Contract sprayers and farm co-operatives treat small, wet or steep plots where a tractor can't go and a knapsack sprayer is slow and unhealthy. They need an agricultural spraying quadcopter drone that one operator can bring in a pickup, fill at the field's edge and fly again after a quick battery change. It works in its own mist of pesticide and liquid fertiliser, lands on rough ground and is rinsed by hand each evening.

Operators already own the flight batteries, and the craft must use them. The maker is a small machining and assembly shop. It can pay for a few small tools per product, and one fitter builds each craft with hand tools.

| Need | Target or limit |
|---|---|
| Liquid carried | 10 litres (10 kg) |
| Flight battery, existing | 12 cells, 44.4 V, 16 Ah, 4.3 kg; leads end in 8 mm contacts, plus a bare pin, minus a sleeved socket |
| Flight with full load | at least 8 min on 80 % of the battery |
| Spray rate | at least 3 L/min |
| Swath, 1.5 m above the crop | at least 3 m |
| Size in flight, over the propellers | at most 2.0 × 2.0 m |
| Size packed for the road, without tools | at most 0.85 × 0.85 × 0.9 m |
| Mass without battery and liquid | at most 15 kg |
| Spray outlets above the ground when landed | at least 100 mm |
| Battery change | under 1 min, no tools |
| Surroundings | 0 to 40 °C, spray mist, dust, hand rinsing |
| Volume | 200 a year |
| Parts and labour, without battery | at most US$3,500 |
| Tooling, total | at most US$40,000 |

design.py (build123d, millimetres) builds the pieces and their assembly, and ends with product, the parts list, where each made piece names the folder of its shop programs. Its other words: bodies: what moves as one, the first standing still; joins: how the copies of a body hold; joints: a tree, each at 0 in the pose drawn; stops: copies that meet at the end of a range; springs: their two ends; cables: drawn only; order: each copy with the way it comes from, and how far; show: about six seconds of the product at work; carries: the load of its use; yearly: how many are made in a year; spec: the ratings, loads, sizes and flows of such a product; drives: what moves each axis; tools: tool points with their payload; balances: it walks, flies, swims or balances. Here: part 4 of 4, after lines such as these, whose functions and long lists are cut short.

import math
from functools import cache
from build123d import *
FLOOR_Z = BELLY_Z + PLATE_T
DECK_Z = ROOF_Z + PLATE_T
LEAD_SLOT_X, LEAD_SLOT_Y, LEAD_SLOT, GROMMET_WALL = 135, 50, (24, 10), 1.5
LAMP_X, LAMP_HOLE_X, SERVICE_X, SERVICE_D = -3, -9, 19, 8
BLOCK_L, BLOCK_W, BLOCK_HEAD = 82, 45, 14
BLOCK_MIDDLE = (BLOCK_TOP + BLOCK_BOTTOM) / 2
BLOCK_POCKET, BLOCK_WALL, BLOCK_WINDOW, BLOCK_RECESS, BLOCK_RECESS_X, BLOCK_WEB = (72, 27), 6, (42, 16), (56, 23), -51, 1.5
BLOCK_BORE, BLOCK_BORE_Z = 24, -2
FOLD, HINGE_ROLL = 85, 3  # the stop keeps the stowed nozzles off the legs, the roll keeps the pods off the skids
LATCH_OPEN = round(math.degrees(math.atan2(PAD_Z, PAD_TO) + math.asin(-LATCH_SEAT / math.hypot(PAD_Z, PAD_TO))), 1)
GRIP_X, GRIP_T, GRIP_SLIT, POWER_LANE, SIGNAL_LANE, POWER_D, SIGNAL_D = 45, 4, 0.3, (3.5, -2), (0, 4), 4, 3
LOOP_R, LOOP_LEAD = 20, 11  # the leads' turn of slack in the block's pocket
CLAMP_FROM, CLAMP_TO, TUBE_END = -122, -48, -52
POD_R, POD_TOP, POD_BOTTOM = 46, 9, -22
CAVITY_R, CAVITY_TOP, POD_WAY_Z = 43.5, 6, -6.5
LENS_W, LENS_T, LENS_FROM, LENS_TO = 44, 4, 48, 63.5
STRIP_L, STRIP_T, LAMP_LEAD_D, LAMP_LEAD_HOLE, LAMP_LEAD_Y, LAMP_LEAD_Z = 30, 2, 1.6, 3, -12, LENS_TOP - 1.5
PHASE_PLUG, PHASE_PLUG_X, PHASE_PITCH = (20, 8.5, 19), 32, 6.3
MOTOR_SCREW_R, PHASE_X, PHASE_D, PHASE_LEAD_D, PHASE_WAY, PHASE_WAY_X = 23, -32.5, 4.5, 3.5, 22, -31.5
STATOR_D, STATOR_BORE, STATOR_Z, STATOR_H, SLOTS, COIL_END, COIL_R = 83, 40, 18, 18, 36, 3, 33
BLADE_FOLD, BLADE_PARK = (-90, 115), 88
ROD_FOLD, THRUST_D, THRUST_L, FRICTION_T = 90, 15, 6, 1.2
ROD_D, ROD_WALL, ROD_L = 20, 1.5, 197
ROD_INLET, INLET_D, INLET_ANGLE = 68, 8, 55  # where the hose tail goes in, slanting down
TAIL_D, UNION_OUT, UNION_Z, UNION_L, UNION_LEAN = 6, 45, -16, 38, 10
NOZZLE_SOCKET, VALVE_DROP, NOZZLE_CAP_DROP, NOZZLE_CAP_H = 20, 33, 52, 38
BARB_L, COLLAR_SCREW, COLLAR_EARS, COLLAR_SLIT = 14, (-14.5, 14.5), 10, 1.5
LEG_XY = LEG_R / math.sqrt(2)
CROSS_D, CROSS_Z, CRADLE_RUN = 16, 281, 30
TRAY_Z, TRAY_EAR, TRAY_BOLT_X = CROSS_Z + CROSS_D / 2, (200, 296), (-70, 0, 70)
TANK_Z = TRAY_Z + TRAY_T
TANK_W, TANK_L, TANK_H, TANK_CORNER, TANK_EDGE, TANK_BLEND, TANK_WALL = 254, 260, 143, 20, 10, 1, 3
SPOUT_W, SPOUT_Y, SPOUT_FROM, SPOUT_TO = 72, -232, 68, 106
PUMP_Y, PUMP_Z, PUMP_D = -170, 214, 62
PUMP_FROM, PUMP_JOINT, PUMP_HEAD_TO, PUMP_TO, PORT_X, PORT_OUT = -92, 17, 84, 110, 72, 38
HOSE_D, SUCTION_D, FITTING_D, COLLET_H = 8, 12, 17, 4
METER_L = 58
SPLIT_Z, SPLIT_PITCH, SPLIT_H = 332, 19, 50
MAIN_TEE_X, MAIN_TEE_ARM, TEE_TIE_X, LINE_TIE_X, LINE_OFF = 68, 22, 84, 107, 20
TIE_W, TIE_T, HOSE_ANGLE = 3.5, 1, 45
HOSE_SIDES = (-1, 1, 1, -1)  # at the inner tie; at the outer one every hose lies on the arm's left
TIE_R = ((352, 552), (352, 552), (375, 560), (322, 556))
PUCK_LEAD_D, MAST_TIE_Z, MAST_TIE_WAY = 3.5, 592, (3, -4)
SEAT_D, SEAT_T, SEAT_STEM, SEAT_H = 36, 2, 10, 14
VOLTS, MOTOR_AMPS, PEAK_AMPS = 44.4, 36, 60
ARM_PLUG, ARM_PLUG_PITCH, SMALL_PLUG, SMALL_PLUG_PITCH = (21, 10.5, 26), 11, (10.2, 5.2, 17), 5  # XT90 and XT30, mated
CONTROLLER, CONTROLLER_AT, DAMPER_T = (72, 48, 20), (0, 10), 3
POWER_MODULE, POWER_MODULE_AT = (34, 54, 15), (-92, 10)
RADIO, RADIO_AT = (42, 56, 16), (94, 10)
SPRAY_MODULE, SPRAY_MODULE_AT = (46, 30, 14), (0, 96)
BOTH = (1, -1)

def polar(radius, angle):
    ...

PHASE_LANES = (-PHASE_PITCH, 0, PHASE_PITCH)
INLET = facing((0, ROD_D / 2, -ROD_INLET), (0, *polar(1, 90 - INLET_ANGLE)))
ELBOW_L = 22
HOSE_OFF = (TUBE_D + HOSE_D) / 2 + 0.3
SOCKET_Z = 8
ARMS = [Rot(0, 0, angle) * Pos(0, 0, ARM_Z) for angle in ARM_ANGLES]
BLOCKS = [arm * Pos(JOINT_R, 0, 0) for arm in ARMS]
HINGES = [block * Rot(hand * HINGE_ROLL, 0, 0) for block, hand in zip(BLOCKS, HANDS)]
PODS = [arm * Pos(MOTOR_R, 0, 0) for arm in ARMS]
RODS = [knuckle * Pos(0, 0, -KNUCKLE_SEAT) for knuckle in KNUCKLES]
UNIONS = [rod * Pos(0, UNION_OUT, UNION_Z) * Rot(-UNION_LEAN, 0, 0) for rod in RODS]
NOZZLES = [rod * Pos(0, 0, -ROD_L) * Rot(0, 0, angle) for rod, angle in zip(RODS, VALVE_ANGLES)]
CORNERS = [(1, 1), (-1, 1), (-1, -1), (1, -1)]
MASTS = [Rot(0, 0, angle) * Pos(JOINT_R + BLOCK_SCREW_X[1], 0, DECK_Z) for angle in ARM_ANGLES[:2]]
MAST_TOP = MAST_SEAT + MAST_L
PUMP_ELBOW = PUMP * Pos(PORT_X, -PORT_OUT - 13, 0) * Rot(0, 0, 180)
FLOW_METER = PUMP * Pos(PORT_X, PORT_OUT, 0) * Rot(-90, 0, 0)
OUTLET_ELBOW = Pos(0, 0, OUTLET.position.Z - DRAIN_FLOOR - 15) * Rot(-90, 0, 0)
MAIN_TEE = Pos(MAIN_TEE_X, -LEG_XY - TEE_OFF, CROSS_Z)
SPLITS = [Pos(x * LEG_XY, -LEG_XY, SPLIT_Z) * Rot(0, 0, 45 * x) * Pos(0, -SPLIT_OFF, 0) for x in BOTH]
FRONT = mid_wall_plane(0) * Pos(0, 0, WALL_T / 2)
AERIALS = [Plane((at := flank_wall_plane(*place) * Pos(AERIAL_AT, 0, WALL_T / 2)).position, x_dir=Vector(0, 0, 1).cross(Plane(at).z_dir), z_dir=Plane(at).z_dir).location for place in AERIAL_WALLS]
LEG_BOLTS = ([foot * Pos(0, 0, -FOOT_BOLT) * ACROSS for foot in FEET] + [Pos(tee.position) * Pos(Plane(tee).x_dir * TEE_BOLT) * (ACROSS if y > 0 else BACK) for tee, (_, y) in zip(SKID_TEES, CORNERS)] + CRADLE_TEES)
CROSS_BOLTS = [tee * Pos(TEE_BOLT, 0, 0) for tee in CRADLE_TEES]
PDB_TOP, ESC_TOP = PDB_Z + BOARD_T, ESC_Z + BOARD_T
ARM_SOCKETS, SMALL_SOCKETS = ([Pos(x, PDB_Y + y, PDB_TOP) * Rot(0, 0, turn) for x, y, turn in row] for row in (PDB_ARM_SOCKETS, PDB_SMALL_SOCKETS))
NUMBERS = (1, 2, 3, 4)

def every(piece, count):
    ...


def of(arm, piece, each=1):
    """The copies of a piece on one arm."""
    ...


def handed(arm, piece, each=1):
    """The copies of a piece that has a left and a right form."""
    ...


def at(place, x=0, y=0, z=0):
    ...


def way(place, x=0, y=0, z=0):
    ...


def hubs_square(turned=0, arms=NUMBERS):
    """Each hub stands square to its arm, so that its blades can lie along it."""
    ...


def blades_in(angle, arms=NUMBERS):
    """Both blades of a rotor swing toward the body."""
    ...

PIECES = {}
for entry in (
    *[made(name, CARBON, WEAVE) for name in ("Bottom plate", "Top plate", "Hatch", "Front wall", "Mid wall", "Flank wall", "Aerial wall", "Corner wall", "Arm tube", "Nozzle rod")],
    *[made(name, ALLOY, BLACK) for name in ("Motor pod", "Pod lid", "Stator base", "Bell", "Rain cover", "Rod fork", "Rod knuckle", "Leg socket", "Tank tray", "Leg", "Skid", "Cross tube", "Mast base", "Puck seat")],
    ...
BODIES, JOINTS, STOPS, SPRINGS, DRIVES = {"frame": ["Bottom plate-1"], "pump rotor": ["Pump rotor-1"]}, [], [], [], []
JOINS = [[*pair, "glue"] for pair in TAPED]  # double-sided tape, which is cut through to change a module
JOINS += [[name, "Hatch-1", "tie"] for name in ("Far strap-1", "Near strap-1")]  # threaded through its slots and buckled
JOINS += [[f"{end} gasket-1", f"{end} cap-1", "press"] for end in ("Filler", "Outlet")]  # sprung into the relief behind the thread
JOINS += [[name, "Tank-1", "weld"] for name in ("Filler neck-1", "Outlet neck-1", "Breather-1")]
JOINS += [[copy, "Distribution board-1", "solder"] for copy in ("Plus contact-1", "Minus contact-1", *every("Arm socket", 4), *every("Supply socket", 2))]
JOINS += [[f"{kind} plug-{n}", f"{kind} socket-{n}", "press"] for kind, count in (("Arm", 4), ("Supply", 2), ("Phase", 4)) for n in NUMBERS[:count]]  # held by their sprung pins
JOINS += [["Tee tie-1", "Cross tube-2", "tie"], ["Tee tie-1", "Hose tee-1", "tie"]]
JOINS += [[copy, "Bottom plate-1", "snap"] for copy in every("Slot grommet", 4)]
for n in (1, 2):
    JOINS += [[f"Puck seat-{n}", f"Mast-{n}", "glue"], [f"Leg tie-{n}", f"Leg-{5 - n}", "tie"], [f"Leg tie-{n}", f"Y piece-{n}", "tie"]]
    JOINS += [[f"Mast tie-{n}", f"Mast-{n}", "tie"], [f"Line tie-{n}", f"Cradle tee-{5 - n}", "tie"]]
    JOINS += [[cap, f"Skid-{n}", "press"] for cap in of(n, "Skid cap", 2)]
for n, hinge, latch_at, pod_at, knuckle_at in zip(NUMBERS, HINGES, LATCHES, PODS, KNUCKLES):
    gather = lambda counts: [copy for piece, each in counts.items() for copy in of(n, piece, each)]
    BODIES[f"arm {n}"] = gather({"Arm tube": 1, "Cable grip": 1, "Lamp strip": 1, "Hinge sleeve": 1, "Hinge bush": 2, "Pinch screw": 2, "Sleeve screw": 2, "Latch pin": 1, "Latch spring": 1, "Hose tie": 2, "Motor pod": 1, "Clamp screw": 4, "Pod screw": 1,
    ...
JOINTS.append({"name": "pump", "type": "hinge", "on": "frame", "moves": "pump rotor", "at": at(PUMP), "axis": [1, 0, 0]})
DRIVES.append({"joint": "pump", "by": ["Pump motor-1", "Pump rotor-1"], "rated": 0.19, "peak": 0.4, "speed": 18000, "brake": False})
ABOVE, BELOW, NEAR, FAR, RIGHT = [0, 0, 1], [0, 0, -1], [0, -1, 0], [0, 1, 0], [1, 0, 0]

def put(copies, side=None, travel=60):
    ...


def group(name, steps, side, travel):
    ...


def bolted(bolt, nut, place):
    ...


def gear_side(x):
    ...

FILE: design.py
def arm_steps(n):
    """The controller brings the arm's leads with their plugs; they go through pod, tube, sleeve and block, and the split grommets are closed round them."""
    hinge, one = HINGES[n - 1], lambda piece: f"{piece}-{n}"
    out, back, left, right = way(hinge, x=1), way(hinge, x=-1), way(hinge, y=1), way(hinge, y=-1)
    pair = lambda piece, travel=20: [put(f"{piece}-{2 * n - 1}", left, travel), put(f"{piece}-{2 * n}", right, travel)]
    bell = [put(one("Bell")), put(one("Magnet ring"), BELOW, 30), put(one("Rotor shaft"), ABOVE), put(one("Bell spacer"), BELOW, 45)]
    motor = [put(one("Stator base")), put([one("Lower bearing outer"), one("Lower bearing inner")], BELOW, 20), put(one("Bearing spacer"), ABOVE, 40), put(one("Bearing spring"), ABOVE, 20),
             put(one("Creep ring"), ABOVE, 15), put([one("Upper bearing outer"), one("Upper bearing inner")], ABOVE, 20), put([one("Stator"), one("Winding")], ABOVE, 40), *group(f"bell {n}", bell, ABOVE, 50),
             put(one("End washer"), BELOW, 15), put(one("Shaft screw"), BELOW, 25)]
    lid = [put(one("Pod lid")), put(one("Rod fork"), BELOW, 20), put(of(n, "Fork screw", 2), ABOVE, 25), put(one("Gap pad"), ABOVE, 10), put(of(n, "Controller spacer", 4), ABOVE, 10),
           *group(f"controller {n}", [put(one("Speed controller")), put(one("Phase socket"), ABOVE, 10)], ABOVE, 10), put(of(n, "Controller screw", 4), ABOVE, 15), put(one("Lid gasket"), ABOVE, 25), put(one("Phase plug"), ABOVE, 20)]
    drive = [put(one("Motor pod")), put(one("Pod foot"), out, 15), *group(f"motor {n}", motor, ABOVE, 40), put(of(n, "Motor screw", 4), BELOW, 45), put(one("Phase grommet"), BELOW, 35),
             put(one("Lamp strip"), BELOW, 20), put(one("Lamp lens"), BELOW, 20), *group(f"lid {n}", lid, BELOW, 30), put(of(n, "Lid screw", 6), BELOW, 20), put(one("Pod grommet"), back, 80)]
    arm = [put(one("Arm tube")), *group(f"drive {n}", drive, out, 85), put(one("Pod screw"), ABOVE, 15), put(of(n, "Clamp screw", 4), ABOVE, 35), put(one("Cable grip"), back, 45),
           *group(f"sleeve {n}", [put(one("Hinge sleeve")), *pair("Hinge bush")], back, 70), *pair("Sleeve screw"), put(of(n, "Pinch screw", 2), left, 40)]
    return [*group(f"arm {n}", arm, out, 30), put(one("Hinge pin"), left, 65), put(one("Hinge washer"), right, 15), put(one("Hinge nut"), right, 15), put(one("Block grommet"), back, 15), put(one("Arm plug"), ABOVE, 30)]


def latch_and_rod_steps(n):
    hinge, pod_at, one = HINGES[n - 1], PODS[n - 1], lambda piece: f"{piece}-{n}"
    port_side, nut_side = way(pod_at, y=1), way(pod_at, y=-1)
    rod = [put(one("Nozzle rod")), put(one("Rod knuckle"), ABOVE, 35), put(one("Knuckle screw"), way(pod_at, x=-1), 15), put([one("Nozzle body"), one("Nozzle cap"), one("Nozzle tip")], BELOW, 30),
           put(one("Collar screw"), way(NOZZLES[n - 1], y=1), 20)]
    return [put(one("Latch spring"), way(hinge, z=1), 25), put(one("Latch"), way(hinge, z=1), 30), put(one("Latch pin"), way(hinge, y=1), 40),
            *group(f"rod {n}", rod, BELOW, 30), put(of(n, "Friction washer", 2), way(pod_at, x=1), 25), put(one("Thrust sleeve"), port_side, 15), put(one("Rod bolt"), port_side, 45),
            put(one("Rod disc spring"), nut_side, 15), put(one("Rod nut"), nut_side, 15), put([one("Rod union"), one("Union collet"), one("Tail collet")], port_side, 20), {"put": of(n, "Hose tie", 2), "in_place": "tied"}]


def propeller_steps(n):
    shims, discs = of(n, "Blade shim", 4), of(n, "Disc spring", 4)
    return [put(f"Rain cover-{n}", ABOVE, 15), put(f"Prop hub-{n}", ABOVE, 15), put(of(n, "Hub screw", 4), ABOVE, 25), put(of(n, "Blade bush", 2), ABOVE, 15), put(shims[::2], ABOVE, 15),
            *[step for blade, eye_copy in zip(handed(n, "blade", 2), of(n, "Blade eye", 2)) for step in group(blade.lower(), [put(eye_copy), put(blade, ABOVE, 15)], ABOVE, 30)],
            put(shims[1::2], ABOVE, 15), put(discs[::2], ABOVE, 15), put(discs[1::2], ABOVE, 15),
            put(f"Hub bar-{n}", ABOVE, 15), put(of(n, "Blade screw", 2), ABOVE, 25)]


TANK_STEPS = [put("Tank-1"), put("Breather-1", ABOVE, 20), put("Filler neck-1", ABOVE, 15), put("Outlet neck-1", BELOW, 15), *group("filler", [put("Filler cap-1"), put("Filler gasket-1", BELOW, 25)], ABOVE, 30),
              *group("outlet", [put("Outlet cap-1"), put("Outlet gasket-1", ABOVE, 25), put("Strainer-1", ABOVE, 25), put(["Outlet elbow-1", "Outlet elbow collet-1"], BELOW, 15)], BELOW, 45)]
PUMP_STEPS = [put(["Pump motor-1", "Pump rotor-1", "Pump head-1", "Pressure switch-1"]), put(every("Pump head screw", 2), [-1, 0, 0], 20),
              put(["Flow meter-1", "Flow meter collet-1"], FAR, 15), put(["Pump elbow-1", "Pump elbow collet-1"], NEAR, 15)]
GEAR_STEPS = [*gear_side(-1), put(every("Cross tube", 2), RIGHT, 30), *group("right legs", gear_side(1), RIGHT, 30),
              *[step for k in NUMBERS for step in bolted(f"Cross bolt-{k}", f"Cross nut-{k}", CROSS_BOLTS[k - 1])],
              put("Tank tray-1", ABOVE, 160), put(every("Tray bolt", 4) + every("Bracket bolt", 2), ABOVE, 40), put(every("Crush spacer", 6), BELOW, 35),
              put("Pump bracket-1", BELOW, 20), put(every("Tray washer", 4), BELOW, 15), put(every("Tray nut", 6), BELOW, 15),
              *group("pump", PUMP_STEPS, NEAR, 80), put(every("Pump bolt", 4), NEAR, 80), put(every("Pump nut", 4), FAR, 12), *group("tank", TANK_STEPS, ABOVE, 300)]
BOARD_STEPS = [put("Distribution board-1"), put(["Plus contact-1", "Minus contact-1", *every("Arm socket", 4), *every("Supply socket", 2)], ABOVE, 15)]
DECK_STEPS = [put("Top plate-1"), put(["Plus socket-1", "Minus socket-1"], ABOVE, 20), put(every("Socket nut", 2), BELOW, 15)]
ORDER = [put("Bottom plate-1"), put(every("Slot grommet", 4), BELOW, 10),
         *[step for n in NUMBERS for step in group(f"block {n}", [put(handed(n, "hinge block")), put(f"Catch pin-{n}", way(HINGES[n - 1], y=1))], ABOVE, 20)],
         put(every("Standoff", 8), ABOVE, 20), put(every("Belly screw", 16), BELOW, 20), put(every("Leg socket", 4), BELOW, 20), put(every("Socket screw", 16), BELOW, 25),
         put(every("Board spacer", 4), ABOVE, 20), put(every("Spacer screw", 4), BELOW, 15), *group("board", BOARD_STEPS, ABOVE, 60), put(every("Board screw", 4), ABOVE, 15),
         put(["Damper-1", "Power module-1", "Radio-1", "Spray module-1"], ABOVE), put("Flight controller-1", ABOVE), put(every("Tank cushion", 2), BELOW, 20),
         *group("front wall", [put("Front wall-1"), put("Service socket-1", NEAR, 20), put("Service nut-1", FAR, 15), put(["Status lamp-1", "Status lens-1"], NEAR, 10)], ABOVE, 70),
         *[step for n in (1, 2) for step in group(f"aerial wall {n}", [put(f"Aerial wall-{n}"), put(f"Aerial-{n}", way(AERIALS[n - 1], z=1), 20), put(f"Aerial nut-{n}", way(AERIALS[n - 1], z=-1), 15)], ABOVE, 300)],
         *[put(every(piece, count), ABOVE, 70) for piece, count in (("Mid wall", 3), ("Flank wall", 6), ("Corner wall", 8))],
         *group("landing gear", GEAR_STEPS, BELOW, 250), *[step for k in NUMBERS for step in bolted(f"Leg bolt-{k}", f"Leg nut-{k}", LEG_BOLTS[k - 1])],
         put(["Hose tee-1", *every("Tee collet", 3)], NEAR, 25), *[put([f"Y piece-{n}", *of(n, "Y collet", 3)], way(SPLITS[n - 1], y=-1), 30) for n in (1, 2)],
         {"put": ["Tee tie-1", *every("Leg tie", 2), *every("Line tie", 2)], "in_place": "tied"}, *[step for n in NUMBERS for step in arm_steps(n)], put(every("Supply plug", 2), ABOVE, 20),
         *group("deck", DECK_STEPS, ABOVE, 40), put(every("Deck screw", 24), ABOVE, 20), *[step for n in NUMBERS for step in latch_and_rod_steps(n)],
         put(every("Mast base", 2), ABOVE, 20), put(every("Mast screw", 4), ABOVE, 25), put(every("Mast", 2), ABOVE, 35), *[put(f"Mast set screw-{n}", way(MASTS[n - 1], x=-1), 15) for n in (1, 2)],
         put(every("Puck seat", 2), ABOVE, 20), put(every("Satellite puck", 2), ABOVE, 10), {"put": every("Mast tie", 2), "in_place": "tied"}, put("Hatch seal-1", ABOVE, 20), put(every("Hatch spacer", 4), ABOVE, 15),
         *group("hatch", [put("Hatch-1"), {"put": ["Far strap-1", "Near strap-1"], "in_place": "threaded"}], ABOVE, 30), put(every("Hatch screw", 4), ABOVE, 20),
         *[step for n in NUMBERS for step in propeller_steps(n)]]


# Cables and hoses. Supply rails:
#   44.4 V (50.4 V full), 144 A rated and 240 A peak: a female plus and a male minus contact, 250 A, stand in the distribution board.
#   Pulling the anti-spark plug is the hard stop; the radio's disarm command stops rotors and pump.
#   The motors' rail has no fuse, since a blown one would drop the craft: each controller measures its current and its heat, holds 60 A, and trips at 74 A.
#     four speed controllers, 36 A rated and 60 A peak each: an XT90 plug and a 12 AWG pair inside each arm; each drives its stator through a three-pole plug, and its lamp strip through a twin plug at 12 V
#     pump, 1.4 A, behind a 5 A fuse: an XT30 plug and a twin lead through the bottom plate
#     power module, 0.6 A, behind a 2 A fuse: an XT30 plug
#   5 V, 5 A from the power module: flight controller, and through it radio, spray module, both satellite pucks, status lamp and service socket
#   Signals: one throttle lead from the flight controller to each speed controller; pump signal and flow meter on the spray module; two coaxial leads from radio to aerials

WORLD = Location()
RED, LEAD, HOSE = "#c8201e rubber", "black rubber", "#e9e6ea plastic"
ESC_PLUS, ESC_MINUS, ESC_SIGNAL, ESC_LAMP = (-26, 5), (-26, -5), (-15, 0), (-16, -15.5)
PHASE_LEAD_Z, PHASE_BOW = CAVITY_TOP - 3 * PHASE_LEAD_D, 13  # the leads cross the pod in a bow, so that the lid hangs a hand's breadth open while it is plugged in


def via(body, place, point, heading):
    return [body, at(place, *point), way(place, *heading)]


def inside(*points):
    """Points of the frame, each x, y, z and its heading."""
    return [via("frame", WORLD, p[:3], p[3:]) for p in points]


def cable(diameter, finish, through):
    return {"d": diameter, "finish": finish, "through": through}


def along_arm(n, y, z, pad, d):
    """From the block's inner end, round one turn in its pocket that pays out 30 mm for the fold, through sleeve and tube to a pad of the speed controller."""
    block, hinge, pod_at, arm = BLOCKS[n - 1], HINGES[n - 1], PODS[n - 1], f"arm {n}"
    middle = block * Pos(-BLOCK_WALL - BLOCK_POCKET[0] / 2, y, BLOCK_MIDDLE)
    loop = [via("frame", middle * Rot(0, 90 * k, 0), (0, LOOP_LEAD * (k - 2) / 4, LOOP_R), (1, 0.09 * (0 < k < 4), 0)) for k in range(5)]
    return [via("frame", block, (GRIP_T / 2 - BLOCK_L, y, z + BLOCK_BORE_Z), (1, 0, 0)), *loop, via("frame", block, (-5, y, z + BLOCK_BORE_Z), (1, 0, 0)),
            via(arm, hinge, (GRIP_X, y, z), (1, 0, 0)), via(arm, pod_at, (CLAMP_FROM - 40, y, z - 6), (1, 0, 0)), *[via(arm, pod_at, (TUBE_END + x, y, z + POD_WAY_Z), (1, 0, 0)) for x in (0, GRIP_T)],
            via(arm, pod_at, (*pad, ESC_TOP + d / 2), (1, 0, -0.6))]


def plug_pin(socket, size, pitch, side):
    """Where a lead leaves an upright plug; side 1 is plus."""
    return (*at(socket, -side * pitch / 2, 0, size[2]), 0, 0, 1)


def arm_cables(n):
    x, y = CORNERS[n - 1]
    pod_at, arm = PODS[n - 1], f"arm {n}"
    in_pod = lambda *points: [via(arm, pod_at, p[:3], p[3:]) for p in points]
    cables = []
    for finish, side, pad in ((RED, 1, ESC_PLUS), (LEAD, -1, ESC_MINUS)):
        pin, lane = plug_pin(ARM_SOCKETS[n - 1], ARM_PLUG, ARM_PLUG_PITCH, side), side * POWER_LANE[0]
        bend = 3 * POWER_D + 0.5
        if y > 0:
            start = inside(pin, (pin[0], pin[1] + bend, pin[2] + bend, 0, 1, 0), (x * 40 - lane, -12, 489, x * 0.5, 1, -0.1), (x * 60 - lane, 25, 483, x * 0.6, 1, -0.1), (x * 84 - lane, 62, 478, x * 0.6, 1, 0))
        else:
            start = inside(pin, (pin[0] + x * bend, pin[1] - 2, pin[2] + bend, x, -0.3, 0))
        cables.append(cable(POWER_D, finish, start + along_arm(n, lane, POWER_LANE[1], pad, POWER_D)))
    port = (x * (CONTROLLER[0] / 2 - 3), CONTROLLER_AT[1] + 12 * y, FLOOR_Z + DAMPER_T + SOCKET_Z, x, 0, 0)
    lane = inside(port, (x * 62, CONTROLLER_AT[1] + 24 * y, 468, x, y, 0.8), (x * 86, y * 62, 486, x * 0.6, y, 0))
    cables.append(cable(SIGNAL_D, LEAD, lane + along_arm(n, *SIGNAL_LANE, ESC_SIGNAL, SIGNAL_D)))
    cables.append(cable(LAMP_LEAD_D, LEAD, in_pod((*ESC_LAMP, ESC_TOP + 2, 0, 0, 1), (-6, -22, PHASE_LEAD_Z, 1, -0.8, 0), (12, -30, -7, 1, 0, -0.2),
                                                  *[(reach, LAMP_LEAD_Y, LAMP_LEAD_Z, 1, 0, 0) for reach in (PHASE_PLUG_X, LENS_FROM)])))
    foot, plug = PHASE_X + 3 * PHASE_LEAD_D, PHASE_PLUG_X - PHASE_PLUG[1] / 2
    for lane in PHASE_LANES:
        cables.append(cable(PHASE_LEAD_D, LEAD, in_pod((plug, lane, PHASE_LEAD_Z, -1, 0, 0), ((plug + foot) / 2, lane + PHASE_BOW, PHASE_LEAD_Z, -1, 0, 0), (foot, lane, PHASE_LEAD_Z, -1, 0, 0),
                                                       *[(PHASE_X, lane, z, 0, 0, 1) for z in (CAVITY_TOP, STATOR_Z - COIL_END)])))
    return cables


def arm_hose(n):
    """From a Y piece, loose past the hinge, under two ties and down into the union beside the rod."""
    x, y = CORNERS[n - 1]
    side, arm, place = HOSE_SIDES[n - 1], f"arm {n}", ARMS[n - 1]
    split = SPLITS[0 if x > 0 else 1]
    off_y, off_z = polar(HOSE_OFF, HOSE_ANGLE - 90)
    through = [via("frame", split, (x * y * SPLIT_PITCH / 2, 0, SPLIT_H - 6), (0, 0, 1)), via("frame", split, (x * y * SPLIT_PITCH / 2, 0, SPLIT_H + COLLET_H), (0, 0, 1))]
    if y > 0:
        through += inside((x * 171, -105, 420, 0, 1, 0), (x * 174, -20, 416, 0, 1, 0), (x * 184, 60, 412, x * 0.15, 1, 0), (x * 200, 140, 424, x * 0.3, 1, 0.25))
    else:
        through.append(via("frame", place, (250, side * 24, -52), (1, 0, 0.6)))
    inner, outer = [via(arm, place, (r, s * off_y, off_z), (1, 0, 0)) for r, s in zip(TIE_R[n - 1], (side, 1))]
    if side > 0:
        through += [inner, outer, via(arm, place, (630, 30, -42), (1, 0.15, -0.25))]
    else:
        through += [inner, via(arm, place, (sum(TIE_R[n - 1]) / 2, 0, -HOSE_OFF - 4), (1, 0.25, 0)), outer,
                    via(arm, place, (605, 68, -15), (1, 1, 0)), via(arm, place, (680, 112, -18), (1, 0, -0.1)), via(arm, place, (708, 72, -42), (-0.1, -1, -0.7))]
    return cable(HOSE_D, HOSE, through + [via(f"rod {n}", UNIONS[n - 1], (0, 0, UNION_L / 2 + z), (0, 0, -1)) for z in (COLLET_H, -6)])


def hose_tail(n):
    """From the union in at the rod's side, and down onto the nozzle's barb."""
    body, rod_at = f"rod {n}", RODS[n - 1]
    return cable(TAIL_D, HOSE, [*[via(body, UNIONS[n - 1], (0, 0, z - UNION_L / 2), (0, 0, -1)) for z in (6, -COLLET_H)], via(body, rod_at * INLET, (0, 0, 0), (0, 0, -1)),
                                *[via(body, rod_at, (0, 0, z), (0, 0, -1)) for z in (-ROD_INLET - 22, BARB_L - ROD_L)]])

def puck_cable(x):
    mast_x, mast_y, _ = at(MASTS[0])
    top = DECK_Z + MAST_TOP + SEAT_T
    return cable(PUCK_LEAD_D, LEAD, inside((x * mast_x, mast_y - 22, top, 0, 0, -1), (x * mast_x, mast_y - 5, top - 50, 0, 0, -1), (x * (mast_x + MAST_TIE_WAY[0]), mast_y + MAST_TIE_WAY[1], MAST_TIE_Z, 0, 0, -1),
                                   (x * 158, 122, 545, x, -0.2, -0.4),
                                   (x * 192, 100, 510, 0, -0.5, -1), (x * 178, 66, 440, -x * 0.4, -0.4, -1), (x * 150, 54, 424, -x, -0.1, 0), (x * LEAD_SLOT_X, LEAD_SLOT_Y, FLOOR_Z - 2, 0, 0, 1),
                                   (x * 112, 48, 464, -x, 0, 0), (x * 45, 48, 460, -x, 0, 0), (x * 24, CONTROLLER_AT[1] + CONTROLLER[1] / 2 - 3, FLOOR_Z + DAMPER_T + SOCKET_Z, 0, -1, 0)))


def port(centre, size, face, along=0, lift=0):
    """The floor of a module's socket on the face that looks that way, and the heading out of it."""
    return (centre[0] + face[0] * (size[0] / 2 - 3) + abs(face[1]) * along, centre[1] + face[1] * (size[1] / 2 - 3) + abs(face[0]) * along, FLOOR_Z + lift + SOCKET_Z, *face, 0)


def into(point):
    return (*point[:3], *(-v for v in point[3:]))


def controller_port(face, along=0):
    return port(CONTROLLER_AT, CONTROLLER, face, along, DAMPER_T)


def down_the_side(x, y):
    """Through a slot of the bottom plate and down beside the tank."""
    return (x * LEAD_SLOT_X, y, FLOOR_Z, 0, 0, -1), (x * (LEAD_SLOT_X - 2), y, TRAY_Z - 15, 0, 0, -1)


CABLES = [c for n in NUMBERS for c in (*arm_cables(n), arm_hose(n), hose_tail(n))] + [puck_cable(x) for x in BOTH]
for k, (finish, side) in enumerate(((RED, 1), (LEAD, -1))):
    module_pin, pump_pin = (plug_pin(socket, SMALL_PLUG, SMALL_PLUG_PITCH, side) for socket in SMALL_SOCKETS)
    CABLES.append(cable(2, finish, inside(module_pin, (-40, -43 + 3 * k, 480 + 3 * k, -1, 0, 0), into(port(POWER_MODULE_AT, POWER_MODULE, (0, -1), 6 * k - 3)))))
    CABLES.append(cable(2.5, finish, inside(pump_pin, (40, -43 - 3 * k, 480 + 3 * k, 1, 0, 0), (80, -42 - 3 * k, 470 + 3 * k, 1, 0, -0.2), (120, -43 - 4 * k, 464, 1, 0, -0.3), *down_the_side(1, -43 - 4 * k),
                                            (70, -88 - 4 * k, 140, -1, -0.5, -0.3), (10 + 3 * k, -140, 112, -0.2, -1, 0), (8 + 3 * k, PUMP_Y, PUMP_Z - PUMP_D / 2 - 1, 0, 0, 1))))
CABLES += [
    cable(4, LEAD, inside(port(POWER_MODULE_AT, POWER_MODULE, (1, 0)), into(controller_port((-1, 0))))),
    cable(3, LEAD, inside(port(RADIO_AT, RADIO, (-1, 0)), into(controller_port((1, 0))))),
    cable(3, LEAD, inside(port(SPRAY_MODULE_AT, SPRAY_MODULE, (0, -1)), into(controller_port((0, 1))))),
    cable(3, LEAD, inside(controller_port((0, -1), -4), (-4, -45, 474, 0, -1, 0.3), (-2, -100, 476, 0, -1, 0), (LAMP_HOLE_X, -126, 471, 0, -1, 0), (*at(FRONT, LAMP_HOLE_X), 0, -1, 0))),
    cable(3, LEAD, inside(controller_port((0, -1), 6), (8, -45, 474, 0.2, -1, 0.3), (24, -100, 472, 0, -1, 0), (*at(FRONT, SERVICE_X, 0, -10), 0, -1, 0))),
    cable(2, LEAD, inside(port(RADIO_AT, RADIO, (0, -1), 10), (122, -55, 470, 1, -0.6, 0), (*at(AERIALS[0], z=-9), *way(AERIALS[0], z=1)))),
    cable(2, LEAD, inside(port(RADIO_AT, RADIO, (0, -1), -10), (66, -30, 449, -1, 0.1, 0), (-60, -29, 449, -1, 0, 0), (-118, -64, 468, -1, -0.3, 0.1), (*at(AERIALS[1], z=-9), *way(AERIALS[1], z=1)))),
    cable(2.5, LEAD, inside(port(SPRAY_MODULE_AT, SPRAY_MODULE, (1, 0), -4), (52, 70, 468, 0.2, -1, 0.4), (110, 10, 470, 0.3, -1, 0), (124, -52, 464, 1, -0.3, -0.5), *down_the_side(1, -53),
                            (112, -90, 215, -1, -0.6, -0.5), (*at(FLOW_METER, 11, -4, 24), -1, 0, 0))),
    cable(2, LEAD, inside(port(SPRAY_MODULE_AT, SPRAY_MODULE, (-1, 0), -4), (-52, 70, 468, -0.2, -1, 0.4), (-112, 10, 470, -0.3, -1, 0), (-124, -48, 464, -1, -0.3, -0.5), *down_the_side(-1, -LEAD_SLOT_Y),
                          (-120, -140, 212, 0.3, -1, -0.2), (PUMP_FROM, PUMP_Y, PUMP_Z, 1, 0, 0))),
    cable(SUCTION_D, HOSE, [via("frame", OUTLET_ELBOW, (0, 0, ELBOW_L - 6), (0, 0, 1)), via("frame", OUTLET_ELBOW, (0, 0, ELBOW_L + 12), (0, 0, 1)),
                            *inside((40, 82, 168, 1, 0, 0.15), (82, 35, 186, 0, -1, 0.2)), *[via("frame", FLOW_METER, (0, 0, METER_L + z), (0, 0, -1)) for z in (COLLET_H, -6)]]),
    cable(HOSE_D, HOSE, [via("frame", PUMP_ELBOW, (0, 0, ELBOW_L - 6), (0, 0, 1)), via("frame", PUMP_ELBOW, (0, 0, 98), (0, 0, 1)), *inside((70, -189, 344, 0, 1, 0)),
                         via("frame", MAIN_TEE, (0, 0, 31), (0, 0, -1)), via("frame", MAIN_TEE, (0, 0, MAIN_TEE_ARM - 6), (0, 0, -1))]),
    *[cable(HOSE_D, HOSE, [via("frame", MAIN_TEE, (x * (MAIN_TEE_ARM - 6), 0, 0), (x, 0, 0)), via("frame", MAIN_TEE, (x * (MAIN_TEE_ARM + COLLET_H), 0, 0), (x, 0, 0)), *inside((x * LINE_TIE_X, -LEG_XY - LINE_OFF, CROSS_Z, x, 0, 0)),
                           via("frame", split, (0, 0, -COLLET_H), (0, 0, 1)), via("frame", split, (0, 0, 6), (0, 0, 1))]) for x, split in zip(BOTH, SPLITS)],
]


def pose(joint, value):
    return {f"{joint} {n}": value for n in NUMBERS}


product = {
    "name": "Agricultural spraying quadcopter, 10 litres",
    "yearly": 200,
    "pieces": PIECES,
    "bodies": BODIES,
    "joins": JOINS,
    "joints": JOINTS,
    "stops": STOPS,
    "springs": SPRINGS,
    "drives": DRIVES,
    "cables": CABLES,
    "order": ORDER,
    "balances": True,  # it flies
    "tools": [{"on": "Tank-1", "at": [0, 0, TANK_Z + TANK_H / 2], "payload_kg": 10}],
    "carries": [{"on": ["Tank-1"], "newtons": 100}, {"on": ["Hatch-1"], "newtons": 43}],
    "show": [{"move": {**hubs_square(1440), "pump": 1440}, "seconds": 3, "steady": True},
             {"move": {**blades_in(BLADE_PARK), **pose("rod", ROD_FOLD), **pose("latch", LATCH_OPEN)}, "seconds": 1},
             {"move": pose("fold", FOLD), "seconds": 1},
             {"move": pose("fold", 0), "seconds": 1},
             {"move": {**blades_in(0), **pose("rod", 0), **pose("latch", 0)}, "seconds": 1}],
    "spec": {"grams": 11800,
             "volts": VOLTS, "watts": 6400,
             "flows": [{"of": "water", "bar": 0, "in": [0, SPOUT_Y, TANK_Z + SPOUT_TO], "out": at(OUTLET_ELBOW, z=ELBOW_L - 2), "bore": 4},
                       {"of": "water", "bar": 4, "in": at(NOZZLES[0], z=BARB_L - 2), "out": at(NOZZLES[0], z=-NOZZLE_CAP_DROP - NOZZLE_CAP_H - 1), "bore": 1}],
             "loads": [{"on": f"Motor pod-{n}", "newtons": 95, "way": ABOVE, "at": at(PODS[n - 1], z=POD_TOP)} for n in NUMBERS]},
}
